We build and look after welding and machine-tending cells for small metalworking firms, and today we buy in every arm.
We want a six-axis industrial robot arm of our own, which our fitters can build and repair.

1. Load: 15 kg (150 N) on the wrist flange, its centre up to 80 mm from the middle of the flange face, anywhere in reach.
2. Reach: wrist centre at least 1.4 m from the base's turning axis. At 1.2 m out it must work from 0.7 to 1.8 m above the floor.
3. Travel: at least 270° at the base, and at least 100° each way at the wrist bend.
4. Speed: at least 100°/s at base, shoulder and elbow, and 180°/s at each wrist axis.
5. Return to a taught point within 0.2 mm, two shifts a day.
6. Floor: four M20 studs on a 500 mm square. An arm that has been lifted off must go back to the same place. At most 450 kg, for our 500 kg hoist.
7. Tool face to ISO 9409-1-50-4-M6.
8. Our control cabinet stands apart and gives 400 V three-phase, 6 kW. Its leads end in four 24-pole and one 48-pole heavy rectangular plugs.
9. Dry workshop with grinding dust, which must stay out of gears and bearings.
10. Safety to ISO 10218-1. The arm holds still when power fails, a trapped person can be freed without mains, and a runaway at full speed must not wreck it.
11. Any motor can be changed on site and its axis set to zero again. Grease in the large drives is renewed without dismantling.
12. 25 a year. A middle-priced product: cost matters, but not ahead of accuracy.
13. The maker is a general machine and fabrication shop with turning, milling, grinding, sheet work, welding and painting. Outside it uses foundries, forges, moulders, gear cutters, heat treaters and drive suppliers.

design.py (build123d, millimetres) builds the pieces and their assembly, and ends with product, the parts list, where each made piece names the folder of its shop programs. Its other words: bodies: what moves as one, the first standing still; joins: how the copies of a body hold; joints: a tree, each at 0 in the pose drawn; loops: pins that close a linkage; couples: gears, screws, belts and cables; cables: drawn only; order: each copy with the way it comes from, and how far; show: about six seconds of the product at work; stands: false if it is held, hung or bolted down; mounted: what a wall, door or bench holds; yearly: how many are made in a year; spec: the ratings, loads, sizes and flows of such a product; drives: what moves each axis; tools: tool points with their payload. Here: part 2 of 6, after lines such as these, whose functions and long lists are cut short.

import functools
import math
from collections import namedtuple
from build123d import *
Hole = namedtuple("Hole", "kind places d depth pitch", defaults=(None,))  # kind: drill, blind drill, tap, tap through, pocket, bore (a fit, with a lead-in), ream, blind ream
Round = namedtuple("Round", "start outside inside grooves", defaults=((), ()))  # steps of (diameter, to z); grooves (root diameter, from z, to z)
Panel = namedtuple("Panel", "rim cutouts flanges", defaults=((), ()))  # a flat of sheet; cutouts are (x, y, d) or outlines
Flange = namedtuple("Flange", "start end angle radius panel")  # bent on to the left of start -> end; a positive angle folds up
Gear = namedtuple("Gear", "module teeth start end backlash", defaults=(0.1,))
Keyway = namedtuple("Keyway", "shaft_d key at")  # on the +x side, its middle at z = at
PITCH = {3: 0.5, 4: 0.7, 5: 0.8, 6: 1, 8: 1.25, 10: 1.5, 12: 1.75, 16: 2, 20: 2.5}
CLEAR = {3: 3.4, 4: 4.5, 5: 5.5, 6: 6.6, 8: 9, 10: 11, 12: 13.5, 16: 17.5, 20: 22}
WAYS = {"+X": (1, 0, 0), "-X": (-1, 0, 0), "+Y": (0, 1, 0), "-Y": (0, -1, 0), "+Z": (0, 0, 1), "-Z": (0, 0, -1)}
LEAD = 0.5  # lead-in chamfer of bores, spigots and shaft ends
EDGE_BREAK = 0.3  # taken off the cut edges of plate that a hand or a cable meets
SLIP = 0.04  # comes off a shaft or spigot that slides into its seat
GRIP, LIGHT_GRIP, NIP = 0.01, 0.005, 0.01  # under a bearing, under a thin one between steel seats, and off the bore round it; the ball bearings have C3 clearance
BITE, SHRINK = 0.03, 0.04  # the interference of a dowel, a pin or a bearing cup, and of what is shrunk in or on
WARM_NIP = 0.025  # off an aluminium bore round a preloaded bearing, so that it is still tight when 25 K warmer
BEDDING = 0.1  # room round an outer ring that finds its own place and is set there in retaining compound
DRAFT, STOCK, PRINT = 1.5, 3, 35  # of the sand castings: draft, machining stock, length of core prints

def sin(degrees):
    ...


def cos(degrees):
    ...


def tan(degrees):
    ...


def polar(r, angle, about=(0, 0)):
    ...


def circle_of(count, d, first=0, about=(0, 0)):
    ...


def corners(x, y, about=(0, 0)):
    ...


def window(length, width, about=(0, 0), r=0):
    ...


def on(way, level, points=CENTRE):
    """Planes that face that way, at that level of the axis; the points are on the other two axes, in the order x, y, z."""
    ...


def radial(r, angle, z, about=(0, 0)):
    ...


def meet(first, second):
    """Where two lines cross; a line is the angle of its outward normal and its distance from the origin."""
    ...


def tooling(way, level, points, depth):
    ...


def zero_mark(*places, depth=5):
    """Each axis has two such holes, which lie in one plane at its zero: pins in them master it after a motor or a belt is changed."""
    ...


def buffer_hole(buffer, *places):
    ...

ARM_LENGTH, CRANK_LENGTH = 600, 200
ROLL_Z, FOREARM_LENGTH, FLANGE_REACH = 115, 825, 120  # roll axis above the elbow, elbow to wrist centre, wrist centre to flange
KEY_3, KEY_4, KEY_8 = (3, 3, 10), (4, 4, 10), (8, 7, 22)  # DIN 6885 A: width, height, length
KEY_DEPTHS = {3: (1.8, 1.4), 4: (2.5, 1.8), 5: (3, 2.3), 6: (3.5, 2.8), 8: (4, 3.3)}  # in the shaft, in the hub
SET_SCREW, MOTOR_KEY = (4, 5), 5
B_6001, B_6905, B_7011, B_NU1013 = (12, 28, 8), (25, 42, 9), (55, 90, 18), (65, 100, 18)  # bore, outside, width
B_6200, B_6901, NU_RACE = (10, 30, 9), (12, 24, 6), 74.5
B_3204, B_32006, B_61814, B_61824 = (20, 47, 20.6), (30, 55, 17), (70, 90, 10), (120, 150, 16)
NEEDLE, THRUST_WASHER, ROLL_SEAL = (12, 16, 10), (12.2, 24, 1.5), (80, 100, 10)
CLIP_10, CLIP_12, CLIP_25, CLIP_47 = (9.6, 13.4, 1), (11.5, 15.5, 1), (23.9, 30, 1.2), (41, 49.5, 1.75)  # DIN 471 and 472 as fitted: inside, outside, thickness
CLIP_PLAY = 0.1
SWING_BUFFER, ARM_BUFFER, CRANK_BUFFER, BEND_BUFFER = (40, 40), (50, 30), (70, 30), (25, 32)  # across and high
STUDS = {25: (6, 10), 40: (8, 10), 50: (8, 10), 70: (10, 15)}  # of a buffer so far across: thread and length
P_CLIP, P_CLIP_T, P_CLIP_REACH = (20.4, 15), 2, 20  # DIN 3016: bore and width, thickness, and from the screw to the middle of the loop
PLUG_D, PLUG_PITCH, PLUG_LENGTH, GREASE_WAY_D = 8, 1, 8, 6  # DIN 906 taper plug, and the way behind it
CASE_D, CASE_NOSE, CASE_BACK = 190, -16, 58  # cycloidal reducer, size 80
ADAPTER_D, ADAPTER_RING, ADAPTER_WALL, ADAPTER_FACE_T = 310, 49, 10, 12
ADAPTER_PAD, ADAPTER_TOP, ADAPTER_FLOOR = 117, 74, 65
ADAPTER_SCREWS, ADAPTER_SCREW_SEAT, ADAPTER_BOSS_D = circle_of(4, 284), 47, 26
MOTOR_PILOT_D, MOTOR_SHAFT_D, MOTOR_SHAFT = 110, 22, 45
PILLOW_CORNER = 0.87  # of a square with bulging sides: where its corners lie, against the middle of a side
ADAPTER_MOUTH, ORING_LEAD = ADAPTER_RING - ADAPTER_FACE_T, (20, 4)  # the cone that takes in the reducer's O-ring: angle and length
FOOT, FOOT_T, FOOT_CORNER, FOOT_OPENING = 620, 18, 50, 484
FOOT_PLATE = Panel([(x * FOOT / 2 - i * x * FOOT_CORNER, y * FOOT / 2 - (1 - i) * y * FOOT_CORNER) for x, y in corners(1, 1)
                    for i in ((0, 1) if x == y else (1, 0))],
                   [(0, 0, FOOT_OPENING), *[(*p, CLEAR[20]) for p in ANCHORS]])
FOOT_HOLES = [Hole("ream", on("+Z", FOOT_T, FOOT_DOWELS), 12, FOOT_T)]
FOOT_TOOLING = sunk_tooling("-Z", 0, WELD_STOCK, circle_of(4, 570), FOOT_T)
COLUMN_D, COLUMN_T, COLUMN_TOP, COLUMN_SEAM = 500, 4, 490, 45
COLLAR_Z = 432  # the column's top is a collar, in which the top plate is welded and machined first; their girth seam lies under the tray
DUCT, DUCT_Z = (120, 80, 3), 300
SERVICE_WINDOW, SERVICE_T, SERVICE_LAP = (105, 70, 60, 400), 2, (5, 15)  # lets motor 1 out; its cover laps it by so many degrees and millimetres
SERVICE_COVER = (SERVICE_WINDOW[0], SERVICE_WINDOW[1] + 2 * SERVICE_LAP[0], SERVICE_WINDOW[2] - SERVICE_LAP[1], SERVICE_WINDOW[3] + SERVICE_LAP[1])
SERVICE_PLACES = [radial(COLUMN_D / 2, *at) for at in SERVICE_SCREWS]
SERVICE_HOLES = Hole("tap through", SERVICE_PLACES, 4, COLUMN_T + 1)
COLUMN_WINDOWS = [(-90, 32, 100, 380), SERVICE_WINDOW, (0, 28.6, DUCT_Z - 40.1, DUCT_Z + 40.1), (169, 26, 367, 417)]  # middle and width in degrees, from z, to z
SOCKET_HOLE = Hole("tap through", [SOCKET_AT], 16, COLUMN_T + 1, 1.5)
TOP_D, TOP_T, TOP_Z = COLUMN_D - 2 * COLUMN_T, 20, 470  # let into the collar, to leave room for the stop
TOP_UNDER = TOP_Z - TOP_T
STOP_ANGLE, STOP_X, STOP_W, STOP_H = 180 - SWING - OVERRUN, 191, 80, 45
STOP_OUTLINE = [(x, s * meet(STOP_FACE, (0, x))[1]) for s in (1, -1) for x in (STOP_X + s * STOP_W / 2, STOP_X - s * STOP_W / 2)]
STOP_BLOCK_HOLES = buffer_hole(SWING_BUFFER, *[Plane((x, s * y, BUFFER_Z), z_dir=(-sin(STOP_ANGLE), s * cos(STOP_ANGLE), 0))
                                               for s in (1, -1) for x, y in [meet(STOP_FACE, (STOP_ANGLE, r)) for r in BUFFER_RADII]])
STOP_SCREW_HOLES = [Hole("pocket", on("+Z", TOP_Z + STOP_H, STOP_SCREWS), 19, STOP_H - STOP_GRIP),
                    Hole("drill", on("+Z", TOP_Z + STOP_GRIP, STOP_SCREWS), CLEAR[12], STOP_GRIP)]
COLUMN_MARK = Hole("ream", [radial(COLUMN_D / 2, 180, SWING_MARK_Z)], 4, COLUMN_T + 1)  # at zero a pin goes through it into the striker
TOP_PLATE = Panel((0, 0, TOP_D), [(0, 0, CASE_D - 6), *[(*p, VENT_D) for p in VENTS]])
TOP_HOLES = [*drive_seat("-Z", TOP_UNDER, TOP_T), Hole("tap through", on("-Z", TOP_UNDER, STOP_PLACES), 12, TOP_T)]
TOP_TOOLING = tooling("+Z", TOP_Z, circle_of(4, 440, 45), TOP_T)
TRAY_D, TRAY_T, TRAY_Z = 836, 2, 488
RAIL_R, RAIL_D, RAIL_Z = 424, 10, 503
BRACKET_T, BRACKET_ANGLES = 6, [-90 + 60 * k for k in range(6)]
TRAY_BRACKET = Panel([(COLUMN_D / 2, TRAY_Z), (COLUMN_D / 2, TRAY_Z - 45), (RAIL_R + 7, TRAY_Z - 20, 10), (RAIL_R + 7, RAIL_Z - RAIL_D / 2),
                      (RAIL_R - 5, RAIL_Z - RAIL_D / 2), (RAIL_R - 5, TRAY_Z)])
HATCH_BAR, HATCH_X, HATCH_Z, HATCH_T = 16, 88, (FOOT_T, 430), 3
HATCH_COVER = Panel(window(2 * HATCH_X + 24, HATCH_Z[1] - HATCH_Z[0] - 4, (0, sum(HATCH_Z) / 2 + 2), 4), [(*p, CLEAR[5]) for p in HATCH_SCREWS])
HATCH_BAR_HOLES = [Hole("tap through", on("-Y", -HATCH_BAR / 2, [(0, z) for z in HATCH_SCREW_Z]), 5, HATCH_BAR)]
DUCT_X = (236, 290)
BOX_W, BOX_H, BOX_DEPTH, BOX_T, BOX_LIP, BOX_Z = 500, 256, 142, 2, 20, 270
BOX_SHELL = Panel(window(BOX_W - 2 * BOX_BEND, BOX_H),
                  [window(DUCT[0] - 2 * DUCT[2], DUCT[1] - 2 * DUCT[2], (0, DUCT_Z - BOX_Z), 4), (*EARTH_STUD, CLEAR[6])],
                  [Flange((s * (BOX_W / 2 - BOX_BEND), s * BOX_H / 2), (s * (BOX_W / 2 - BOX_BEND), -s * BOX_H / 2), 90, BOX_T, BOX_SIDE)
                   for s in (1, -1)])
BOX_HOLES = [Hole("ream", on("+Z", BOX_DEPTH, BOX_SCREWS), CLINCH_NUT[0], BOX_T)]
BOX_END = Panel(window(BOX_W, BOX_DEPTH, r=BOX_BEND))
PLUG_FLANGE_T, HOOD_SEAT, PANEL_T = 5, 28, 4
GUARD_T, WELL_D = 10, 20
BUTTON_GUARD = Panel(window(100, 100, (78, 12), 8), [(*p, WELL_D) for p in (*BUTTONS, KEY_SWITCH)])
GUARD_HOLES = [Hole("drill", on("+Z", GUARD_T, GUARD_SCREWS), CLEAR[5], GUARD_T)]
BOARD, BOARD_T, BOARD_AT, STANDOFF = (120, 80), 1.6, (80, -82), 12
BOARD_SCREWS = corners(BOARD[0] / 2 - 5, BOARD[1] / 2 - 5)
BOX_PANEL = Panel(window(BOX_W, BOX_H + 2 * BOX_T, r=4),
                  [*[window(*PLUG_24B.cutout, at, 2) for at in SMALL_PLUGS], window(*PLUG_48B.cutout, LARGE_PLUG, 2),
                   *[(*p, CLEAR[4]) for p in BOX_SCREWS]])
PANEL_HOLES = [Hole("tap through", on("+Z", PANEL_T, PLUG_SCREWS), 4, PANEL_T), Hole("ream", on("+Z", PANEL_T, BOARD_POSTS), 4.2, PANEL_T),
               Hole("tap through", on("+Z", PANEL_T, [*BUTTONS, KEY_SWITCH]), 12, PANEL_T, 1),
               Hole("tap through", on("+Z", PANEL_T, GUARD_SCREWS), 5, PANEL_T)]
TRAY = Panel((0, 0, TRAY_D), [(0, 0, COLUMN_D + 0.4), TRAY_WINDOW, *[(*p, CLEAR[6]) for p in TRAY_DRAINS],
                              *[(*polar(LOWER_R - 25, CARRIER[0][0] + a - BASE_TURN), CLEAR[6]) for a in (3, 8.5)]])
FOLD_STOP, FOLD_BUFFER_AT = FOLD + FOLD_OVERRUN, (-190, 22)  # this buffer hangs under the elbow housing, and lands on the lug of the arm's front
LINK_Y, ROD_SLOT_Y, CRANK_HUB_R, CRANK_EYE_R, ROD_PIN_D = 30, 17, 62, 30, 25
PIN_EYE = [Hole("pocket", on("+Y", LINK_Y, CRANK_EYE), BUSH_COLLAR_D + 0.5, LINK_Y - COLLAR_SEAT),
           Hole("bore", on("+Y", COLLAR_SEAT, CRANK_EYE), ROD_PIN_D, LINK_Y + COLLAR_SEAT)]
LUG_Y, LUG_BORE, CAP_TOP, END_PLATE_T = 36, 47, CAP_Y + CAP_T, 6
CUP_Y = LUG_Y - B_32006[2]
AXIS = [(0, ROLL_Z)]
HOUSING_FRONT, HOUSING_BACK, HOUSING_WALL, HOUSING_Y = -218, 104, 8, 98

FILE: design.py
CASE_FRONT, GEAR_FLOOR, GEAR_ROOM_R, PINION_ROOM_R = 62, 72, 70, 27
GEAR_CASE = [(0, 35.5), (50, 37, 12), (84, 71, 12), (84, 165, 12), (50, 234, 12), (0, 235.5), (-50, 234, 12), (-84, 165, 12), (-84, 71, 12),
             (-50, 37, 12)]
GEAR_COVER_SCREWS, GEAR_COVER_DOWELS = [(s * y, z) for y, z in ((61, 62), (68, 166), (41, 224)) for s in (1, -1)], [(52, 195), (-52, 195)]
LUG_R, LUG_BOSS_D = 40, 68
FOLD_PAD = window(ARM_BUFFER[0] + 2, 24, (FOLD_BUFFER_AT[0] + 2, FOLD_BUFFER_AT[1] - STOCK + 12), 4)
COVER_SCREWS, COVER_BOSS_D = [(-205, 79), (-15, 81)], 18
TUBE_D, TUBE_FLANGE_D, TUBE_FLANGE_T, TUBE_SPIGOT_D, TUBE_NOSE = 152, 178, 10, 140, -418
TUBE_SCREWS = circle_of(8, 165, 22.5)
# A matched pair of angular-contact bearings, face to face, fixes the roll tube along its axis. The lock nut clamps the inner rings; the outer rings
#   are pressed in, and stand a little proud, so that the retainer bears on them alone and closes the pair to its ground-in preload.
RETAINER_T, RETAINER_D, RETAINER_BORE, RETAINER_SCREWS, RETAINER_GAP = 6, 115, 82, circle_of(6, 103), 0.1
REAR_BEARING_END = GEAR_FLOOR - RETAINER_T
REAR_BEARING_X, RETAINER_FLOOR = REAR_BEARING_END - 2 * B_7011[2], REAR_BEARING_END - RETAINER_GAP
ROLL_RETAINER = Round(0, [(RETAINER_D, RETAINER_T)], [(RETAINER_BORE, RETAINER_T)])
RETAINER_HOLES = [Hole("drill", on("+Z", RETAINER_T, RETAINER_SCREWS), CLEAR[5], RETAINER_T)]
HOUSING_HOLES = [
    Hole("bore", on("-X", HOUSING_FRONT, AXIS), TUBE_SPIGOT_D, 7),
    Hole("tap", on("-X", HOUSING_FRONT, [(y, ROLL_Z + z) for y, z in TUBE_SCREWS]), 6, 13),
    Hole("pocket", on("+X", GEAR_FLOOR, AXIS), RETAINER_D + 1, GEAR_FLOOR - RETAINER_FLOOR),
    Hole("bore", on("+X", RETAINER_FLOOR, AXIS), B_7011[1] - WARM_NIP, RETAINER_FLOOR - REAR_BEARING_X),
    Hole("tap", on("+X", RETAINER_FLOOR, [(y, ROLL_Z + z) for y, z in RETAINER_SCREWS]), 5, 12),
    Hole("tap", on("+X", HOUSING_BACK, GEAR_COVER_SCREWS), 8, 20),
    Hole("blind ream", on("+X", HOUSING_BACK, GEAR_COVER_DOWELS), 6 - BITE, 14),
    Hole("pocket", on("+Y", CUP_Y), LUG_BORE, 2 * CUP_Y),
    Hole("bore", on("+Y", LUG_Y) + on("-Y", -LUG_Y), B_32006[1] - BITE, B_32006[2]),
    buffer_hole(ARM_BUFFER, *on("-Z", FOLD_BUFFER_AT[1], [(FOLD_BUFFER_AT[0], 0)])),
    zero_mark(*on("+X", LUG_R, [(24, 0)])),
]
COVER_HOLES = Hole("tap", on("-Y", -HOUSING_Y, COVER_SCREWS) + on("+Y", HOUSING_Y, COVER_SCREWS), 5, 11)
HOUSING_TOOLING = [tooling("-X", HOUSING_FRONT, [(s * y, z) for y, z in ((80, 225), (84, 50)) for s in (1, -1)], 20),
                   tooling("+Y", LUG_Y, [(-29, 36), (29, 36)], 2 * LUG_Y)]
GEAR_PLUG = Hole("tap through", on("-Y", -84, [(88, ROLL_Z)]), PLUG_D, 84 - GEAR_ROOM_R + 1, PLUG_PITCH)
SEAL_X = TUBE_NOSE + 2
FRONT_BEARING_X = SEAL_X + ROLL_SEAL[2] + 2
NU_GRIP, NU_NIP = 0.03, 0.04  # the roller bearing takes no thrust: these fits hold its rings against their shoulders, warm too, within its C3 clearance
FOREARM_TUBE = Round(TUBE_NOSE, [(TUBE_D, HOUSING_FRONT - TUBE_FLANGE_T), (TUBE_FLANGE_D, HOUSING_FRONT),
                                 (TUBE_SPIGOT_D - 3 * SLIP, HOUSING_FRONT + 5)],
                     [(B_NU1013[1] - NU_NIP, FRONT_BEARING_X + B_NU1013[2]), (90, FRONT_BEARING_X + B_NU1013[2] + 10), (132, HOUSING_FRONT + 5)])
FOREARM_TUBE_HOLES = [Hole("drill", on("+Z", HOUSING_FRONT, TUBE_SCREWS), CLEAR[6], TUBE_FLANGE_T), zero_mark(radial(TUBE_D / 2, 0, TUBE_NOSE + 8))]
WRIST_BACK = 393
ROLL_FACE = WRIST_BACK - FOREARM_LENGTH
ROLL_HEAD_D, ROLL_HEAD, ROLL_FLANGE_T, ROLL_SQUARE = 70, 10, 12, 148
WRIST_SCREWS, WRIST_SCREW_SEAT, WRIST_DOWEL = corners(58, 64), 9, [(0, -58)]  # (y, z); a driver reaches the screws along the outside of the tube
# Roll's gears are cut close, and the gearhead is jacked into mesh along an oblong seat: under 0.04 of play, 0.12 at the tool with the hand bent.
ROLL_BACKLASH, MESH_TRAVEL, JACK_SCREW = 0.02, 0.4, (4, 10)
WHEEL_4, WHEEL_5, WHEEL_6 = Gear(2, 64, GEAR_FLOOR + 4, GEAR_FLOOR + 24, ROLL_BACKLASH), Gear(1.5, 38, 114, 126), Gear(1.5, 32, 131, 143)
PINION_4, PINION_5, PINION_6 = Gear(2, 20, WHEEL_4.start, WHEEL_4.end + 2, ROLL_BACKLASH), Gear(1.5, 22, 113, 127), Gear(1.5, 30, 130, 144)
LOCK_NUT = (50, 70, 11)  # KM 10
ROLL_END = WHEEL_5.start - 2
ROLL_TUBE = Round(ROLL_FACE - ROLL_HEAD,
                  [(ROLL_HEAD_D - SLIP, ROLL_FACE), (B_NU1013[0] + 0.06, FRONT_BEARING_X), (B_NU1013[0] + NU_GRIP, FRONT_BEARING_X + B_NU1013[2] + 2),
                   (61, REAR_BEARING_X), (B_7011[0] + GRIP, WHEEL_4.end - 3), (LOCK_NUT[0], ROLL_END)],
                  [(B_6905[1] - NIP, ROLL_FACE - ROLL_HEAD + B_6905[2]), (38, ROLL_END - B_6905[2]), (B_6905[1] - NIP, ROLL_END)])
ROLL_THREAD = (LOCK_NUT[0], 1.5, WHEEL_4.end - 3, ROLL_END)
# Flange and wheel are shrunk on, and hold over 400 Nm by that; the keys, which the tube's thin wall keeps small, only clock and safeguard them.
ROLL_KEYS = [Keyway(B_NU1013[0], KEY_8, ROLL_FACE + 14), Keyway(B_7011[0], KEY_8, REAR_BEARING_END + 14)]
ROLL_FLANGE = Round(ROLL_FACE, [(200, ROLL_FACE + ROLL_FLANGE_T), (ROLL_SEAL[0], FRONT_BEARING_X - 1), (72, FRONT_BEARING_X)],
                    [(B_NU1013[0], FRONT_BEARING_X)])
ROLL_FLANGE_RIM = window(ROLL_SQUARE, ROLL_SQUARE, r=16)
ROLL_FLANGE_SCREWS, ROLL_FLANGE_DOWEL = [[(z, -y) for y, z in places] for places in (WRIST_SCREWS, WRIST_DOWEL)]
ROLL_FLANGE_HOLES = [Hole("pocket", on("+Z", ROLL_FACE + ROLL_FLANGE_T, ROLL_FLANGE_SCREWS), 14, ROLL_FLANGE_T - WRIST_SCREW_SEAT),
                     Hole("drill", on("+Z", ROLL_FACE + WRIST_SCREW_SEAT, ROLL_FLANGE_SCREWS), CLEAR[8], WRIST_SCREW_SEAT),
                     Hole("ream", on("+Z", ROLL_FACE + ROLL_FLANGE_T, ROLL_FLANGE_DOWEL), 6 - BITE, ROLL_FLANGE_T),
                     zero_mark(radial(ROLL_SQUARE / 2, -90, ROLL_FACE + ROLL_FLANGE_T / 2))]
SMALL_PILOT_D, SMALL_SHAFT_D, SMALL_SHAFT, SMALL_SIDE, SMALL_FLANGE_T = 50, 14, 30, 60, 7  # servo motors of 60 mm
SMALL_SCREWS = circle_of(4, 70, 45)
SMALL_BRAKE, SMALL_ENCODER, SMALL_END, SMALL_SOCKET = 82, 110, 135, (42, 102)  # the socket: off the axis, and its mouth
SMALL_ROTOR = (30, 20, 70)
GEARHEAD_RATIO, GEARHEAD_LENGTH, GEARHEAD_SHAFT_D, GEARHEAD_SHAFT, GEARHEAD_PILOT = 25, 78, 16, 36, 7
GEAR_COVER_T, GEARHEAD_SEAT, MOTOR_SEAT, GEAR_COVER_ROOM = 12, 116, 160, 148
PINION_4_AT = (0, ROLL_Z + WHEEL_4.module * (WHEEL_4.teeth + PINION_4.teeth) / 2)
PINION_5_AT = (-WHEEL_5.module * (WHEEL_5.teeth + PINION_5.teeth) / 2, ROLL_Z)
PINION_6_AT = (WHEEL_6.module * (WHEEL_6.teeth + PINION_6.teeth) / 2, ROLL_Z)
CLEVIS_TOP, EAR_R, CLEVIS_SLOT_TOP = 62, 28, 47
# With the elbow folded, the drive's peak puts 15 kN through the rod and 965 Nm on the clevis's foot. The foot is as long as the gear cover is deep,
#   and bears only at its two ends, so four M12 keep it shut
CLEVIS_SEAT, CLEVIS_UNDER, CLEVIS_Y, CLEVIS_SCREW_SEAT, CLEVIS_RELIEF = 35, 12, 52, 21, (16, 0.5)
CLEVIS_X = (HOUSING_BACK + MOTOR_SEAT) / 2
CLEVIS_SCREWS, CLEVIS_DOWELS = corners(16, 40, (CLEVIS_X, 0)), [(CLEVIS_X, s * 40) for s in (1, -1)]
CLEVIS_CLIP = (184, 36)  # the middle of the clip's loop
GEAR_COVER_RIM = [(-CLEVIS_Y, CLEVIS_SEAT), (CLEVIS_Y, CLEVIS_SEAT), *GEAR_CASE[2:-1]]
GEAR_COVER_HUMP = [(-84, 80, 6), (-CLEVIS_Y, 80, 12), *GEAR_COVER_RIM[:2], (CLEVIS_Y, 80, 12), (84, 80, 6), (84, 152, 6), (38, 160, 20),
                   (-38, 160, 20), (-84, 152, 6)]
CLEVIS_RELIEF_RIM = window(CLEVIS_RELIEF[0], 2 * CLEVIS_Y + 16, (CLEVIS_X, 0), 7)
FOREARM_EARTH = (0, 72)
GEAR_COVER_ROOMS = [(AXIS[0], 76), (PINION_5_AT, 54), (PINION_6_AT, 54)]
GEARHEAD_SEAT_RIM = window(SMALL_PILOT_D, SMALL_PILOT_D + MESH_TRAVEL, PINION_4_AT, SMALL_PILOT_D / 2 - 0.5)
JACK_AT = (GEARHEAD_SEAT - GEARHEAD_PILOT / 2 - 0.5, 0)
GEAR_COVER_HOLES = [
    Hole("bore", on("+X", MOTOR_SEAT, [PINION_5_AT, PINION_6_AT]), SMALL_PILOT_D, MOTOR_SEAT - GEAR_COVER_ROOM),
    Hole("tap through", on("+X", GEARHEAD_SEAT, [(PINION_4_AT[0] + y, PINION_4_AT[1] + z) for y, z in SMALL_SCREWS]), 5, GEAR_COVER_T),
    Hole("tap", on("+X", MOTOR_SEAT, [(at[0] + y, at[1] + z) for at in (PINION_5_AT, PINION_6_AT) for y, z in SMALL_SCREWS]), 5, 8.5),
    Hole("tap", on("+X", MOTOR_SEAT, [FOREARM_EARTH]), 6, 11),
    Hole("drill", on("+X", GEARHEAD_SEAT, GEAR_COVER_SCREWS), CLEAR[8], GEAR_COVER_T),
    Hole("ream", on("+X", GEARHEAD_SEAT, GEAR_COVER_DOWELS), 6.03, GEAR_COVER_T),
    Hole("tap", on("-Z", CLEVIS_SEAT, CLEVIS_SCREWS), 12, 29),
    Hole("blind ream", on("-Z", CLEVIS_SEAT, CLEVIS_DOWELS), 8 - BITE, 14),
    Hole("tap through", on("+Z", GEAR_CASE[5][1], [JACK_AT]), JACK_SCREW[0], GEAR_CASE[5][1] - PINION_4_AT[1] - SMALL_PILOT_D / 2 + 0.5),
]
CLEVIS_BRACE = (240, EAR_R + CRANK_LENGTH * cos(240))  # the ears' lower edge, from the foot's front screws to the eye
CLEVIS_FOOT = [(HOUSING_BACK, CLEVIS_SEAT), (HOUSING_BACK, CLEVIS_UNDER), (MOTOR_SEAT, CLEVIS_UNDER), (MOTOR_SEAT, CLEVIS_SEAT)]
CLEVIS_RIM = [*CLEVIS_FOOT[:2], (*meet(CLEVIS_BRACE, (90, CLEVIS_UNDER)), 12), (*meet(CLEVIS_BRACE, (90, -EAR_R)), EAR_R),
              (CRANK_LENGTH + EAR_R, -EAR_R, EAR_R), (CRANK_LENGTH + EAR_R, CLEVIS_TOP, 12), (CRANK_LENGTH - EAR_R, CLEVIS_TOP, 4),
              (CRANK_LENGTH - EAR_R, CLEVIS_SEAT, 12)]
CLEVIS_SLOT = window(132, 2 * ROD_SLOT_Y, (CRANK_LENGTH - 15, 0), 11)
CLEVIS_HOLES = [*PIN_EYE, Hole("pocket", on("-Z", CLEVIS_UNDER, CLEVIS_SCREWS), 19, CLEVIS_SCREW_SEAT - CLEVIS_UNDER),
                Hole("drill", on("+Z", CLEVIS_SEAT, CLEVIS_SCREWS), CLEAR[12], CLEVIS_SEAT - CLEVIS_UNDER),
                Hole("ream", on("+Z", CLEVIS_SEAT, CLEVIS_DOWELS), 8.03, CLEVIS_SEAT - CLEVIS_UNDER),
                Hole("tap through", on("-Y", -LINK_Y, [(CLEVIS_CLIP[0] + P_CLIP_REACH, CLEVIS_CLIP[1])]), 5, LINK_Y - ROD_SLOT_Y)]


def blank(gear):
    return gear.module * (gear.teeth + 2), gear.end


ROLL_WHEEL = Round(REAR_BEARING_END, [(65, WHEEL_4.start), blank(WHEEL_4)], [(B_7011[0] + GRIP - SHRINK, WHEEL_4.end)])
BEND_WHEEL = Round(ROLL_END, [(30, WHEEL_5.start), blank(WHEEL_5)], [(B_6905[0] + SLIP, WHEEL_5.end)])
SPIN_WHEEL = Round(WHEEL_6.start, [blank(WHEEL_6)], [(NEEDLE[0] + SLIP, WHEEL_6.end)])
ROLL_PINION = Round(PINION_4.start, [blank(PINION_4), (30, GEARHEAD_SEAT - 8)], [(GEARHEAD_SHAFT_D - SHRINK / 2, GEARHEAD_SEAT - 8)])
BEND_PINION = Round(PINION_5.start, [blank(PINION_5), (26, MOTOR_SEAT - 6)], [(SMALL_SHAFT_D + SLIP, MOTOR_SEAT - 6)])
SPIN_PINION = Round(PINION_6.start, [blank(PINION_6), (26, MOTOR_SEAT - 6)], [(SMALL_SHAFT_D + SLIP, MOTOR_SEAT - 6)])
COVER_T, COVER_TOP, COVER_BACK, COVER_UNDER, COVER_R, COVER_TAIL = 2, 248, 406, 67, 40, 30
COVER_STAY_AT, COVER_STAY_D = (222, 70), 10  # ties the cover's sides together and carries the harness
COVER_STAY_HOLES = Hole("tap", on("+Z", HOUSING_Y) + on("-Z", -HOUSING_Y), 5, 12)
COVER_SIDE = Panel([(HOUSING_FRONT, 42), (-194, 42), (-194, 57), (-7, 57, 100), (70, 38, 100), (132, 38, 100), (232, COVER_UNDER, 100),
                    (COVER_BACK, COVER_UNDER, COVER_R), (COVER_BACK, COVER_TOP, COVER_R), (HOUSING_FRONT, COVER_TOP)],
                   [(*p, CLEAR[5]) for p in (*COVER_SCREWS, COVER_STAY_AT)])
LOUVRE, LOUVRES = (170, 18, 8), [(266, 208), (266, 172)]  # length, width, height
COVER_W, COVER_RISE = 2 * HOUSING_Y, COVER_TOP - COVER_UNDER - 2 * COVER_R
COVER_TAIL_PANEL = Panel(window(COVER_W, COVER_TAIL, (HOUSING_Y, COVER_TAIL / 2)))
COVER_BACK_PANEL = Panel(window(COVER_W, COVER_RISE, (HOUSING_Y, COVER_RISE / 2)), (),
                         [Flange((0, COVER_RISE), (COVER_W, COVER_RISE), -90, COVER_R - COVER_T, COVER_TAIL_PANEL)])
COVER_BAND = Panel([(HOUSING_FRONT, -HOUSING_Y), (COVER_BACK - COVER_R, -HOUSING_Y), (COVER_BACK - COVER_R, HOUSING_Y),
                    (HOUSING_FRONT, HOUSING_Y)], (),
                   [Flange((COVER_BACK - COVER_R, HOUSING_Y), (COVER_BACK - COVER_R, -HOUSING_Y), -90, COVER_R - COVER_T, COVER_BACK_PANEL)])

# ---------------------------------------------------------------- wrist: origin at the wrist centre, x toward the rear

WRIST_Y, WRIST_Z, WRIST_KNEE, WRIST_BEVEL, WRIST_WALL, WRIST_REAR_WALL = 99, 80, 93, 2.5, 8, 23
NOSE_X, NOSE_R = -8, 62
POCKET_Y, WRIST_SEAT_Y, SLOT_Y, SLOT_X, WRIST_BOSS_Y = 70, 68, 38, 76, 46
BEND_CROSS_X, SPIN_CROSS_X = 338, 260
MITRE, MITRE_BACK, MITRE_FACE, MITRE_HUB_D = Gear(1.5, 30, 0, 0), 45, 10, 38
SMALL_MITRE, SMALL_MITRE_BACK, SMALL_MITRE_FACE, SMALL_MITRE_HUB_D, SMALL_MITRE_BORE = Gear(1.25, 20, 0, 0), 24, 5, 20, 10
MITRE_KEY_AT, SMALL_MITRE_KEY_AT = 36, 18
# The hollow mitre gear has its seat and keyway in the hub alone; the keyway runs out in a relief, and under the teeth the shaft is necked down.
MIDDLE_NECK_D, MITRE_TOE_BORE, MITRE_RELIEF = 20, 20.4, (29.5, 26, 29)
PULLEY, PLAIN_PULLEY = (36, 56.5), (18, 27.8)  # T5: teeth, and across them
PULLEY_Y, BELT_Y, BELT_W, BELT_T = (79, 93), 86.5, 10, 1.2
RACE_COLLAR_D = 15.5  # of what bears on a small bearing's inner ring
# Each roller pushes its belt in by 20, to its length of 815 or 660; the eccentric's throw then takes up or lets out 1 more.
TENSIONER_D, TENSIONER_THROW, TENSIONER_HUB_D, TENSIONER_SEAT = 32, 3, 20, 86
BEND_TENSIONER, SPIN_TENSIONER = (72, 14.7), (72, 14.3)
CARTRIDGE_D, CARTRIDGE_FLANGE, CARTRIDGE_SCREWS = 50, (80, 75), circle_of(3, 70)
# Both reducers are flat strain-wave units, of sizes 25 (85 x 37) and 20 (70 x 30); their wave generators sit on the robot's own shafts.
WAVE_RATIO, TILT_SEAT_Y = 100, 34
BEND_CASE_D, BEND_OUTPUT_D, BEND_CASE_Y, BEND_WAVE = 85, 64, (TILT_SEAT_Y + 3, TILT_SEAT_Y + 37), (61, 58, 69)  # the wave generator: across, from, to
BEND_CASE_SCREWS, TILT_CIRCLE = circle_of(12, 75, 15), circle_of(8, 54, 180)
TILT_DOWEL, TILT_BOLTS, TILT_DOWEL_DEPTH = TILT_CIRCLE[:1], TILT_CIRCLE[1:], 10  # the dowel stands where the spin shaft leaves no way for a bolt
BEND_CAP_D, BEND_CAP_TOP, BEND_CAP_SCREWS, BEND_CAP_HUB_D, BEND_CAP_BORE = 102, 75, circle_of(12, 94), 56, 21
BEND_RETAINER_T, BEND_RETAINER_SCREWS = 1.2, circle_of(3, 48, 60)  # holds the outer bearing against the wave generator's thrust; the belt runs between its screws
SPIN_CASE_D, SPIN_OUTPUT_D, SPIN_PILOT_D, SPIN_SEAT, SPIN_CASE_END, SPIN_FACE, SPIN_WAVE = 70, 50, 52, 35, 62, 65, (49, 40, 51)
SPIN_CASE_SCREWS, SPIN_OUTPUT_SCREWS = circle_of(12, 62, 15), circle_of(8, 43, 22.5)
TILT_BEARING_Y, TILT_FLOOR_Y = 46, 45  # the reducer fixes the hand along the axis, so this bearing stands off its floor
UNDER_SCREWS = [(148, 0), (376, 0)]  # the first drains the gear room
UNDER_SEAT_D, UNDER_SEAT_Z = 17, 1 - WRIST_Z  # the spot faces under their heads
SIDE_SCREWS, NOSE_SCREWS = [(x, s * 72) for x in (174, 374) for s in (1, -1)], [(28, s * 60) for s in (1, -1)]


def bevel(side):
    """The plane of a side cover's nose: its origin at the knee, y along the cover's height."""
    return Plane((WRIST_KNEE, side * WRIST_Y, 0), x_dir=(cos(WRIST_BEVEL), side * sin(WRIST_BEVEL), 0),
                 z_dir=(-sin(WRIST_BEVEL), side * cos(WRIST_BEVEL), 0))


def nose_places(side):
    return [Plane(bevel(side).from_local_coords((x - WRIST_KNEE, z)), x_dir=bevel(side).x_dir, z_dir=bevel(side).z_dir) for x, z in NOSE_SCREWS]


WRIST_HOLES = [
    Hole("bore", on("+X", WRIST_BACK), ROLL_HEAD_D, WRIST_REAR_WALL),
    Hole("tap", on("+X", WRIST_BACK, WRIST_SCREWS), 8, 18),
    Hole("blind ream", on("+X", WRIST_BACK, WRIST_DOWEL), 6.03, 10),
    Hole("pocket", on("-Y", -BEND_CAP_TOP), BEND_CAP_D + 1, BEND_CAP_TOP - WRIST_SEAT_Y),
    Hole("bore", on("-Y", -WRIST_SEAT_Y), BEND_CASE_D, WRIST_SEAT_Y - SLOT_Y),
    Hole("tap", on("-Y", -WRIST_SEAT_Y, BEND_CAP_SCREWS), 4, 11),
    Hole("bore", on("+Y", POCKET_Y), B_61814[1] + BEDDING, POCKET_Y - TILT_FLOOR_Y),
    Hole("pocket", on("+Y", TILT_FLOOR_Y), BEND_CASE_D + 1, TILT_FLOOR_Y - SLOT_Y),
    *[hole for way, s, x, (u, v) in (("-Y", -1, BEND_CROSS_X, BEND_TENSIONER), ("+Y", 1, SPIN_CROSS_X, SPIN_TENSIONER)) for hole in (
        Hole("pocket", on(way, s * POCKET_Y, [(x, 0)]), CARTRIDGE_FLANGE[0] + 2, POCKET_Y - WRIST_SEAT_Y),
        Hole("bore", on(way, s * WRIST_SEAT_Y, [(x, 0)]), CARTRIDGE_D, WRIST_SEAT_Y - WRIST_BOSS_Y),
        Hole("tap", on(way, s * WRIST_SEAT_Y, [(x + i, j) for i, j in CARTRIDGE_SCREWS]), 4, 11),
        Hole("pocket", on(way, s * POCKET_Y, [(u + TENSIONER_THROW, v)]), TENSIONER_HUB_D + 2 * TENSIONER_THROW + 2, POCKET_Y - WRIST_SEAT_Y),
        Hole("tap", on(way, s * WRIST_SEAT_Y, [(u + TENSIONER_THROW, v)]), 6, 14),
        Hole("tap", on(way, s * WRIST_Y, SIDE_SCREWS), 4, 9),
        Hole("tap", nose_places(s), 4, 9))],
]
WRIST_TOOLING = tooling("+Y", POCKET_Y + 1, [(x, s * 43) for x in (58, 377) for s in (1, -1)], 2 * POCKET_Y + 2)
WRIST_PLUG = Hole("tap through", on("+Z", WRIST_Z, [(300, 0)]), PLUG_D, WRIST_WALL + 1, PLUG_PITCH)
UNDER_HOLES = [Hole("pocket", on("-Z", -WRIST_Z, UNDER_SCREWS), UNDER_SEAT_D, WRIST_Z + UNDER_SEAT_Z),
               Hole("tap through", on("-Z", UNDER_SEAT_Z, UNDER_SCREWS[:1]), 8, WRIST_WALL), Hole("tap", on("-Z", UNDER_SEAT_Z, UNDER_SCREWS[1:]), 8, 10)]
WRIST_MARK = zero_mark(*on("+Z", 64, [(0, 52)]), depth=8)
# At each end of the bend the spin reducer's case meets a domed buffer on the fork's floor, 2 degrees past the range
BEND_TRAVEL, BEND_BUFFER_SEAT, BEND_BUFFER_AT = 100, SLOT_X + 0.5, [(0, 40), (0, -40)]
BEND_BUFFER_HOLES = [Hole("pocket", on("-X", SLOT_X - 1, BEND_BUFFER_AT), BEND_BUFFER[0] + 2, BEND_BUFFER_SEAT - SLOT_X + 1),
                     Hole("tap through", on("-X", BEND_BUFFER_SEAT, BEND_BUFFER_AT), STUDS[BEND_BUFFER[0]][0], WRIST_WALL)]
SIDE_COVER_T, SIDE_COVER_Z, SIDE_COVER_R = 3, 78, 60
SIDE_COVER_NOSE = WRIST_KNEE - NOSE_X + SIDE_COVER_R
NOSE_SLOPE = 10.2
SIDE_COVER = Panel([(WRIST_KNEE + 0.1, -SIDE_COVER_Z), (WRIST_BACK - 1, -SIDE_COVER_Z, 6), (WRIST_BACK - 1, SIDE_COVER_Z, 6),
                    (WRIST_KNEE + 0.1, SIDE_COVER_Z)], [(*p, CLEAR[4]) for p in SIDE_SCREWS],
                   [Flange((WRIST_KNEE + 0.1, -SIDE_COVER_Z), (WRIST_KNEE + 0.1, SIDE_COVER_Z), -WRIST_BEVEL, 3,
                           Panel([(0, 0), (2 * SIDE_COVER_Z, 0),
                                  *[(SIDE_COVER_Z + s * (SIDE_COVER_Z - SIDE_COVER_NOSE * tan(NOSE_SLOPE)), SIDE_COVER_NOSE, SIDE_COVER_R - 2)
                                    for s in (1, -1)]],
                                 [(SIDE_COVER_Z + z, WRIST_KNEE - x - 0.1, CLEAR[4]) for x, z in NOSE_SCREWS]))])
BEND_APEX, SPIN_APEX = BEND_CROSS_X - FOREARM_LENGTH, SPIN_CROSS_X - FOREARM_LENGTH
MIDDLE_START, MIDDLE_END = SPIN_APEX + MITRE_BACK + THRUST_WASHER[2], WHEEL_6.start - THRUST_WASHER[2]
MIDDLE_SHAFT = Round(MIDDLE_START,
                     [(MIDDLE_NECK_D, BEND_APEX + MITRE_RELIEF[1] + 1), (B_6905[0] + LIGHT_GRIP, ROLL_FACE + 2), (24.6, ROLL_END - 12),
                      (B_6905[0] + LIGHT_GRIP, MIDDLE_END)],
                     [(NEEDLE[1] - BITE, MIDDLE_START + NEEDLE[2]), (15, MIDDLE_END - NEEDLE[2]), (NEEDLE[1] - BITE, MIDDLE_END)],
                     [(CLIP_25[0], WHEEL_5.end, WHEEL_5.end + CLIP_25[2] + CLIP_PLAY)])
MIDDLE_KEYS = [Keyway(B_6905[0], KEY_4, BEND_APEX + MITRE_KEY_AT), Keyway(B_6905[0], KEY_4, WHEEL_5.start + 5)]
INNER_SHAFT = Round(SPIN_APEX + 19, [(NEEDLE[0], WHEEL_6.end + 4)], (), [(CLIP_12[0], WHEEL_6.end, WHEEL_6.end + CLIP_12[2] + CLIP_PLAY)])
INNER_KEYS = [Keyway(NEEDLE[0], KEY_4, SPIN_APEX + MITRE_KEY_AT), Keyway(NEEDLE[0], KEY_4, WHEEL_6.start + 6)]
CROSS_SHAFT = Round(19, [(B_6001[0] + GRIP, PULLEY_Y[1] - 1)])
CROSS_KEYS = [Keyway(B_6001[0], KEY_4, MITRE_KEY_AT), Keyway(B_6001[0], KEY_4, BELT_Y - 1)]
CARTRIDGE = Round(MITRE_BACK, [(CARTRIDGE_D - SLIP, WRIST_SEAT_Y), CARTRIDGE_FLANGE, (40, PULLEY_Y[0])],
                  [(B_6001[1] - NIP, MITRE_BACK + B_6001[2]), (24, PULLEY_Y[0] - B_6001[2]), (B_6001[1] - NIP, PULLEY_Y[0])])
CARTRIDGE_HOLES = [Hole("drill", on("+Z", CARTRIDGE_FLANGE[1], CARTRIDGE_SCREWS), CLEAR[4], CARTRIDGE_FLANGE[1] - WRIST_SEAT_Y)]
BEND_BEARINGS = (TILT_SEAT_Y - B_6901[2], PULLEY_Y[0] - B_6901[2])  # in the tilt housing and in the cap
BEND_CAP = Round(WRIST_SEAT_Y, [(BEND_CAP_D, BEND_CAP_TOP), (BEND_CAP_HUB_D, PULLEY_Y[0])],
                 [(BEND_CASE_D, BEND_CASE_Y[1]), (BEND_CAP_BORE, BEND_BEARINGS[1]), (B_6901[1] - NIP, PULLEY_Y[0])])
BEND_CAP_HOLES = [Hole("drill", on("+Z", BEND_CAP_TOP, BEND_CAP_SCREWS), CLEAR[4], BEND_CAP_TOP - WRIST_SEAT_Y),
                  Hole("drill", on("+Z", BEND_CAP_TOP, BEND_CASE_SCREWS), CLEAR[4], BEND_CAP_TOP - BEND_CASE_Y[1]),
                  Hole("tap through", on("+Z", PULLEY_Y[0], BEND_RETAINER_SCREWS), 3, PULLEY_Y[0] - BEND_CASE_Y[1])]
BEND_RETAINER = Panel((0, 0, BEND_CAP_HUB_D), [(0, 0, BEND_CAP_BORE), *[(*p, CLEAR[3]) for p in BEND_RETAINER_SCREWS]])
BEND_SHAFT = Round(BEND_BEARINGS[0], [(B_6901[0] - GRIP, TILT_SEAT_Y + 0.5), (15, BEND_WAVE[1]), (B_6901[0] + GRIP, PULLEY_Y[1] - 1)])
BEND_KEYS = [Keyway(B_6901[0], KEY_4, BEND_WAVE[1] + 7), CROSS_KEYS[1]]
SMALL_MITRE_FRONT = 11
PIVOT_SHAFT = Round(SMALL_MITRE_FRONT - 2.5, [(SMALL_MITRE_BORE, SMALL_MITRE_BACK), (16, TILT_SEAT_Y), (B_6001[0] + GRIP, PULLEY_Y[1] - 1)], (),
                    [(CLIP_10[0], SMALL_MITRE_FRONT - CLIP_10[2] - CLIP_PLAY, SMALL_MITRE_FRONT)])
PIVOT_KEYS = [Keyway(SMALL_MITRE_BORE, KEY_3, SMALL_MITRE_KEY_AT - 0.5), CROSS_KEYS[1]]
SPIN_SHAFT = Round(SMALL_MITRE_FRONT + 0.5, [(B_6200[0] + GRIP, SPIN_WAVE[2]), (14, SPIN_FACE), (B_6200[0] - GRIP, SPIN_FACE + B_6200[2])])
SPIN_KEYS = [Keyway(B_6200[0], KEY_3, z) for z in (SMALL_MITRE_KEY_AT, SPIN_WAVE[2] - 7)]

TILT_Y, TILT_R, TILT_ROOM_D, TILT_ROOM_END = 36, 40, 29, 16
TRUNNION = Round(TILT_SEAT_Y, [(BEND_OUTPUT_D - SLIP, TILT_Y + 1), (B_61814[0] + GRIP, TILT_BEARING_Y + B_61814[2]), (76, PULLEY_Y[0])],
                 [(B_6001[1] - NIP, TILT_SEAT_Y + B_6001[2]), (24, PULLEY_Y[0] - B_6001[2]), (B_6001[1] - NIP, PULLEY_Y[0])])
TRUNNION_SEAT = 55
TRUNNION_HOLES = [Hole("pocket", on("+Z", PULLEY_Y[0], TILT_BOLTS), 11, PULLEY_Y[0] - TRUNNION_SEAT),
                  Hole("drill", on("+Z", TRUNNION_SEAT, TILT_BOLTS), CLEAR[6], TRUNNION_SEAT - TILT_SEAT_Y)]
TILT_NOSE = SPIN_SEAT + 2.5
TILT_RIM = [(-SPIN_SEAT, -TILT_R), (TILT_R, -TILT_R, TILT_R), (TILT_R, TILT_R, TILT_R), (-SPIN_SEAT, TILT_R)]
TILT_HOLES = [
    Hole("bore", on("-Y", -TILT_Y) + on("+Y", TILT_Y), BEND_OUTPUT_D, TILT_Y - TILT_SEAT_Y),
    Hole("bore", on("-Y", -TILT_SEAT_Y), B_6901[1] - NIP, B_6901[2]),
    Hole("pocket", on("-Y", -BEND_BEARINGS[0]), 20, 1),
    Hole("blind ream", on("-Y", -TILT_SEAT_Y, TILT_DOWEL), 6, TILT_DOWEL_DEPTH + 2),
    Hole("pocket", on("+Y", TILT_SEAT_Y), TILT_ROOM_D, TILT_SEAT_Y + TILT_ROOM_END),
    Hole("bore", on("-X", -TILT_NOSE), B_6200[1] - NIP, TILT_NOSE - SMALL_MITRE_BACK),
    Hole("pocket", on("-X", -SMALL_MITRE_BACK), TILT_ROOM_D - 1.5, SMALL_MITRE_BACK),
]
TILT_JIG_HOLES = [Hole("drill", on("+Y", TILT_SEAT_Y, TILT_BOLTS), CLEAR[6], 2 * TILT_SEAT_Y),
                  Hole("tap", on("-X", -SPIN_SEAT, SPIN_CASE_SCREWS), 3, 7), zero_mark(*on("+Z", TILT_R))]
# Tool flange to ISO 9409-1-50-4-M6
FLANGE_D, FLANGE_RECESS_D, FLANGE_SCREWS, FLANGE_DOWEL = 63, 31.5, circle_of(4, 50, 45), [(25, 0)]
FLANGE_NECK_D, FLANGE_WEB_END, FLANGE_SEAT = 55, SPIN_FACE + 16, SPIN_FACE + 38
TOOL_FLANGE = Round(SPIN_FACE - 2, [(FLANGE_NECK_D, FLANGE_REACH - 17), (FLANGE_D, FLANGE_REACH)],
                    [(SPIN_OUTPUT_D, SPIN_FACE), (B_6200[1] - NIP, SPIN_FACE + B_6200[2]), (24, SPIN_FACE + B_6200[2] + 1), (0, FLANGE_WEB_END),
                     (FLANGE_RECESS_D, FLANGE_REACH)])
TOOL_FLANGE_HOLES = [Hole("tap", on("+Z", FLANGE_REACH, FLANGE_SCREWS), 6, 11),
                     Hole("blind ream", on("+Z", FLANGE_REACH, FLANGE_DOWEL), 6 - BITE / 2, 10),
                     Hole("pocket", on("+Z", FLANGE_REACH, SPIN_OUTPUT_SCREWS), 7.5, FLANGE_REACH - FLANGE_SEAT),
                     Hole("drill", on("-Z", SPIN_FACE, SPIN_OUTPUT_SCREWS), CLEAR[4], FLANGE_SEAT - SPIN_FACE),
                     zero_mark(radial(FLANGE_NECK_D / 2, -90, FLANGE_WEB_END + 7))]
HOLDER_T, HOLDER_LENGTH, STEM_D, HOLDER_BORE, CLAMP_FLAT = 15, 77, 31, 10, 15
TOOL_HOLDER = Round(-5, [(FLANGE_RECESS_D - SLIP, 0), (82, HOLDER_T), (STEM_D, HOLDER_LENGTH)])
CLAMP_AT = [(0, 59)]
HOLDER_HOLES = [Hole("pocket", on("+Z", HOLDER_T, FLANGE_SCREWS), 11, 3),
                Hole("drill", on("+Z", HOLDER_T - 3, FLANGE_SCREWS), CLEAR[6], HOLDER_T - 3),
                Hole("ream", on("+Z", HOLDER_T, FLANGE_DOWEL), 6.03, HOLDER_T),
                Hole("blind ream", on("+Z", HOLDER_LENGTH), HOLDER_BORE, 36),
                Hole("pocket", on("-X", -STEM_D / 2, CLAMP_AT), 19, STEM_D / 2 - CLAMP_FLAT),
                Hole("tap through", on("-X", -CLAMP_FLAT, CLAMP_AT), 10, CLAMP_FLAT - 1)]


# ---------------------------------------------------------------- features; each works on the part that is being built

def outline(points):
    """A face from corners (x, y) or (x, y, radius); a tuple (x, y, d) is a circle."""
    if isinstance(points, tuple):
        return Face(Wire(Edge.make_circle(points[2] / 2, Plane(points[:2]))))
    spots, turns = [Vector(p[0], p[1]) for p in points], []
    for k, (p, spot) in enumerate(zip(points, spots)):
        back, ahead = (spots[k - 1] - spot).normalized(), (spots[(k + 1) % len(spots)] - spot).normalized()
        r, half = (p[2] if len(p) > 2 else 0), back.get_angle(ahead) / 2
        turns.append((spot + back * (r / tan(half)), spot + (back + ahead).normalized() * (r / sin(half) - r),
                      spot + ahead * (r / tan(half))) if r else (spot,))
    edges = []
    for turn, following in zip(turns, turns[1:] + turns[:1]):
        if len(turn) == 3:
            edges.append(Edge.make_three_point_arc(*turn))
        if (following[0] - turn[-1]).length > 1e-6:
            edges.append(Edge.make_line(turn[-1], following[0]))
    face = Face(Wire(edges))
    return face if face.normal_at().Z > 0 else Face(Wire([e.reversed() for e in edges[::-1]]))


def wrapped(*wheels):
    """The outline of a band that runs counter-clockwise round wheels (x, r) or (x, r, y); one with a negative radius presses on its back."""
    centres, radii = [(x, *(y or [0])) for x, _, *y in wheels], [wheel[1] for wheel in wheels]
    normals = [math.degrees(math.atan2(b[1] - a[1], b[0] - a[0]) - math.acos((p - q) / math.dist(a, b)))
               for a, b, p, q in zip(centres, centres[1:] + centres[:1], radii, radii[1:] + radii[:1])]
    arcs = [[polar(r, first + k * ((last - first) % math.copysign(360, r)) / 2, centre) for k in range(3)]
            for centre, r, first, last in zip(centres, radii, normals[-1:] + normals, normals)]
    return Face(Wire([edge for arc, following in zip(arcs, arcs[1:] + arcs[:1])
                      for edge in (Edge.make_three_point_arc(*arc), Edge.make_line(arc[2], following[0]))]))


def as_face(shape):
    return shape if isinstance(shape, Face) else outline(shape)


def prism(axis, shape, start, end, mode=Mode.ADD):
    """An outline on the other two axes, extruded along this one."""
    plane = {"X": Plane.YZ.offset(start), "Y": Plane.XZ.offset(-start), "Z": Plane.XY.offset(start)}[axis]
    extrude(plane * as_face(shape), end - start, dir=WAYS["+" + axis], mode=mode)


def drafted(shape, half, edge=0, taper=DRAFT):
    """A casting's body: an outline in x and z, drawn both ways from the parting at y = 0, with rounded edges."""
    with BuildPart() as body:
        extrude(as_face(shape), half, taper=taper)
        if edge:
            fillet(body.faces().sort_by(Axis.Z)[-1].edges(), edge)
        mirror(about=Plane.XY)
    return Plane.XZ * body.part


def revolved(profile):
    return Solid.revolve(Face(Wire.make_polygon([(r, 0, z) for r, z in profile])), 360, Axis.Z)


def spun(profile, places=(Plane.XY,), mode=Mode.ADD):
    """A closed profile of (radius, z), revolved about each plane's normal."""
    add([p * revolved(profile) for p in places], mode=mode)


def disc(d, start, end, places=(Plane.XY,), mode=Mode.ADD, inside=0, end_d=None):
    spun([(inside / 2, start), (d / 2, start), ((end_d or d) / 2, end), (inside / 2, end)], places, mode)


def pitch_of(hole):
    return hole.pitch or PITCH[hole.d]


def tap_drill_depth(hole):
    return hole.depth + 2 * pitch_of(hole)


def cut(*holes):
    for hole in holes:
        kind, places, r, depth = hole.kind, hole.places, hole.d / 2, hole.depth
        if kind == "tap":
            core, floor = r - pitch_of(hole) / 2, tap_drill_depth(hole)
            wall = [(r, 0), (r, -depth), (core, -depth), (core, -floor), (0, -floor - core * tan(20))]
        elif kind.startswith("blind"):
            wall = [(r, 0), (r, -depth), (0, -depth - r * tan(20 if kind == "blind ream" else 31))]
        elif kind == "bore":
            wall = [(r + LEAD, 0), (r, -LEAD), (r, -depth), (0, -depth)]
        else:
            wall = [(r, 0), (r, -depth), (0, -depth)]
        spun([(0, 0), *wall], places, Mode.SUBTRACT)


def cut_gland(gland):
    disc(gland.outside, -gland.depth, 0, [gland.place], Mode.SUBTRACT, gland.inside)


def stepped(start, steps, outward, lead=LEAD):
    """The line of (radius, z) along a row of steps, with a lead-in on each edge that stands out."""
    line = []
    for k, (d, end) in enumerate(steps):
        begin, r = steps[k - 1][1] if k else start, d / 2
        drops = [(r - steps[j][0] / 2) * outward if 0 <= j < len(steps) else 9 for j in (k - 1, k + 1)]
        first, last = [min(lead, (end - begin) / 3) if drop > 0.9 and d else 0 for drop in drops]
        line += [(r - outward * first, begin), (r, begin + first)] if first else [(r, begin)]
        line += [(r, end - last), (r - outward * last, end)] if last else [(r, end)]
    return line


def round_lines(piece):
    inside = list(piece.inside)
    if not inside or inside[-1][1] < piece.outside[-1][1]:
        inside.append((0, piece.outside[-1][1]))
    return stepped(piece.start, piece.outside, 1), stepped(piece.start, inside, -1)


def turned(piece):
    outside, inside = round_lines(piece)
    spun(outside + inside[::-1])
    for d, start, end in piece.grooves:
        disc(d + 10, start, end, inside=d, mode=Mode.SUBTRACT)


def slot(length, width):
    return wrapped((-(length - width) / 2, width / 2), ((length - width) / 2, width / 2))


def key_place(way):
    return Plane((way.shaft_d / 2 - KEY_DEPTHS[way.key[0]][0], 0, way.at), x_dir=(0, 0, 1), z_dir=(1, 0, 0))


def shaft_keyways(*ways):
    for way in ways:
        extrude(key_place(way) * slot(way.key[2], way.key[0]), way.key[1], mode=Mode.SUBTRACT)


def fitted_key(shaft_d, width, length, at):
    """A key that a bought unit has in its shaft."""
    extrude(key_place(Keyway(shaft_d, (width,), at)) * slot(length, width), width)


def keyway_top(bore, width):
    return round(bore) / 2 + KEY_DEPTHS[width][1]


def hub_keyway(bore, width, start, end):
    prism("Z", window(keyway_top(bore, width), width + SLIP, (keyway_top(bore, width) / 2, 0)), start, end, Mode.SUBTRACT)


def set_screw_hole(hub_d, bore, at):
    return Hole("tap through", on("+Y", hub_d / 2, [(0, at)]), SET_SCREW[0], (hub_d - bore) / 2 + 0.5)


def set_screw_place(shaft_d, at):
    return on("+Y", shaft_d / 2 + SET_SCREW[1], [(0, at)])[0].location


def flank(module, teeth, backlash):
    """An involute flank from root to tip: radius, and half the tooth's width in degrees."""
    r = module * teeth / 2
    base = r * cos(20)
    low = max(base, r - module)

    def half(at):
        press = math.acos(min(1, base / at))
        return math.degrees((math.pi * module - 2 * backlash) / (4 * r) + tan(20) - math.radians(20) - math.tan(press) + press)
    return [(r - 1.25 * module, half(low)), *[(at, half(at)) for at in (low, r, r + module)]]


def tooth_gaps(gear):
    """Involute teeth of 20 degrees, one of them on +x."""
    root, low, pitch, tip = flank(gear.module, gear.teeth, gear.backlash / 2)
    step = 360 / gear.teeth
    a, b = [[polar(r, s * (step / 2 - half)) for r, half in (root, low, pitch, tip)] for s in (1, -1)]
    out = [(tip[0] + 1, a[3][1]), (tip[0] + 1, b[3][1])]
    gap = Face(Wire([Edge.make_line(b[0], a[0]), Edge.make_line(a[0], a[1]), Edge.make_three_point_arc(*a[1:]),
                     *Wire.make_polygon([a[3], *out, b[3]], close=False).edges(),
                     Edge.make_three_point_arc(*b[:0:-1]), Edge.make_line(b[1], b[0])]))
    cutter = Solid.extrude(Pos(0, 0, gear.start) * gap, (0, 0, gear.end - gear.start))
    add([Rot(0, 0, step * (k + 0.5)) * cutter for k in range(gear.teeth)], mode=Mode.SUBTRACT)


def flange_frame(flange):
    start, end = Vector(flange.start), Vector(flange.end)
    return Plane(start, x_dir=end - start, z_dir=(0, 0, 1)).location


def panel_face(panel):
    return Face(outline(panel.rim).outer_wire(), [outline(c).outer_wire() for c in panel.cutouts])


def beyond(flange, t):
    """Where a flange's own panel lies, once it is bent."""
    level = t + flange.radius if flange.angle > 0 else -flange.radius
    return flange_frame(flange) * Pos(0, 0, level) * Rot(flange.angle, 0, 0) * Pos(0, 0, -level)


def sector(middle, width, low, high, mode):
    prism("Z", [(0, 0), polar(COLUMN_D, middle - width / 2), polar(COLUMN_D, middle + width / 2)], low, high, mode)


def folded(panel, t, place=Location()):
    """Sheet of thickness t: a panel, and on each of its bends the next."""
    add(place * Solid.extrude(panel_face(panel), (0, 0, t)))
    for flange in panel.flanges:
        frame, length = place * flange_frame(flange), math.dist(flange.start, flange.end)
        level = t + flange.radius if flange.angle > 0 else -flange.radius
        section = Face(Wire.make_polygon([(0, 0, 0), (length, 0, 0), (length, 0, t), (0, 0, t)]))
        add(frame * Solid.revolve(section, abs(flange.angle), Axis((0, 0, level), (math.copysign(1, flange.angle), 0, 0))))
        folded(flange.panel, t, place * beyond(flange, t))


def sheet_piece(panel, t, holes=()):
    with BuildPart() as piece:
        folded(panel, t)
        cut(*holes)
    return piece.part


def turned_piece(shape, holes=(), keyways=()):
    with BuildPart() as piece:
        turned(shape)
        cut(*holes)
        shaft_keyways(*keyways)
    return piece.part


def pillow(half, r):
    """A square with bulging sides and round corners."""
    tips = corners(PILLOW_CORNER * half, PILLOW_CORNER * half)
    with BuildSketch() as sketch:
        with BuildLine():
            for k in range(4):
                ThreePointArc(tips[k], polar(half, 90 * k - 90), tips[(k + 1) % 4])
        make_face()
        fillet(sketch.vertices(), r)
    return sketch.face()


# ---------------------------------------------------------------- pedestal

def make_foot_plate():
    return sheet_piece(FOOT_PLATE, FOOT_T, FOOT_HOLES + FOOT_TOOLING)


def make_column():
    with BuildPart() as column:
        disc(COLUMN_D, FOOT_T, COLLAR_Z, inside=COLUMN_D - 2 * COLUMN_T)
        for opening in COLUMN_WINDOWS:
            sector(*opening, Mode.SUBTRACT)
        cut(SOCKET_HOLE, SERVICE_HOLES)
    return column.part


def make_column_collar():
    with BuildPart() as collar:
        disc(COLUMN_D, COLLAR_Z, COLUMN_TOP, inside=COLUMN_D - 2 * COLUMN_T)
        cut(COLUMN_MARK)
    return collar.part


def make_service_cover():
    with BuildPart() as cover:
        disc(COLUMN_D + 2 * SERVICE_T, *SERVICE_COVER[2:], inside=COLUMN_D)
        sector(*SERVICE_COVER, Mode.INTERSECT)
        disc(CLEAR[4], -1, SERVICE_T + 1, SERVICE_PLACES, Mode.SUBTRACT)
    return cover.part


def make_stop_block():
    with BuildPart() as block:
        prism("Z", STOP_OUTLINE, TOP_Z, TOP_Z + STOP_H)
        cut(STOP_BLOCK_HOLES, *STOP_SCREW_HOLES)
    return block.part


def make_top_plate():
    with BuildPart() as plate:
        folded(TOP_PLATE, TOP_T, Pos(0, 0, TOP_UNDER))
        cut(*TOP_HOLES, TOP_TOOLING)
    return plate.part


def make_tray_bracket():
    return sheet_piece(TRAY_BRACKET, BRACKET_T)


def make_carrier_tray():
    with BuildPart() as tray:
        folded(TRAY, TRAY_T)
        chamfer(tray.edges().filter_by(GeomType.CIRCLE).group_by(SortBy.RADIUS)[-1], EDGE_BREAK)
    return tray.part


def make_tray_rail():
    with BuildPart() as rail:
        Torus(RAIL_R, RAIL_D / 2)
    return rail.part


def make_hatch_bar():
    with BuildPart() as bar:
        prism("Z", window(HATCH_BAR, HATCH_BAR), *HATCH_Z)
        cut(*HATCH_BAR_HOLES)
    return bar.part


def make_hatch_cover():
    return sheet_piece(HATCH_COVER, HATCH_T)


def make_cable_duct():
    width, height, wall = DUCT
    with BuildPart() as duct:
        prism("X", window(width, height, r=2 * wall), *DUCT_X)
        prism("X", window(width - 2 * wall, height - 2 * wall, r=wall), *DUCT_X, Mode.SUBTRACT)
    return duct.part


def make_box_shell():
    return sheet_piece(BOX_SHELL, BOX_T, BOX_HOLES)


def make_box_end():
    return sheet_piece(BOX_END, BOX_T)


def make_connector_panel():
    return sheet_piece(BOX_PANEL, PANEL_T, PANEL_HOLES)


def make_button_guard():
    return sheet_piece(BUTTON_GUARD, GUARD_T, GUARD_HOLES)


def make_brake_release_board():
    return sheet_piece(Panel(window(*BOARD), [(*p, 3.2) for p in BOARD_SCREWS]), BOARD_T)


# ---------------------------------------------------------------- main drives and turret

def boss(d, root, tip, places, mode=Mode.ADD):
    """A cast boss, d across at its tip."""
    disc(d + 2 * abs(tip - root) * tan(2 * DRAFT), root, tip, places, mode, end_d=d)


def adapter_outside():
    with BuildPart() as outside:
        disc(ADAPTER_D + 1, -STOCK, ADAPTER_RING, end_d=ADAPTER_D - 2)
        fillet(outside.edges().sort_by(Axis.Z)[-1], 3)
        extrude(Plane.XY.offset(ADAPTER_RING) * pillow(ADAPTER_PAD, 16), ADAPTER_TOP + STOCK - ADAPTER_RING, taper=DRAFT)
    return outside.part


def adapter_core():
    """The room round the reducer, with a print at each end."""
    wall, under = ADAPTER_D / 2 - ADAPTER_WALL, ADAPTER_MOUTH
    seat, pilot, top = CASE_D / 2 - STOCK, MOTOR_PILOT_D / 2 - STOCK, ADAPTER_TOP + STOCK
    with BuildPart() as core:
        spun([(0, -PRINT), (wall - 1, -PRINT), (wall + 1, -STOCK), (wall, under - 4), (wall - 4, under), (seat, under), (seat - 1, ADAPTER_FLOOR - 5),
              (seat - 4, ADAPTER_FLOOR - 2),
              (pilot, ADAPTER_FLOOR - 2), (pilot - 0.5, top), (pilot - 3, top + 20), (0, top + 20)])
        boss(ADAPTER_BOSS_D - 6, under + 2, -STOCK, on("+Z", 0, ADAPTER_SCREWS), Mode.SUBTRACT)
    return core.part
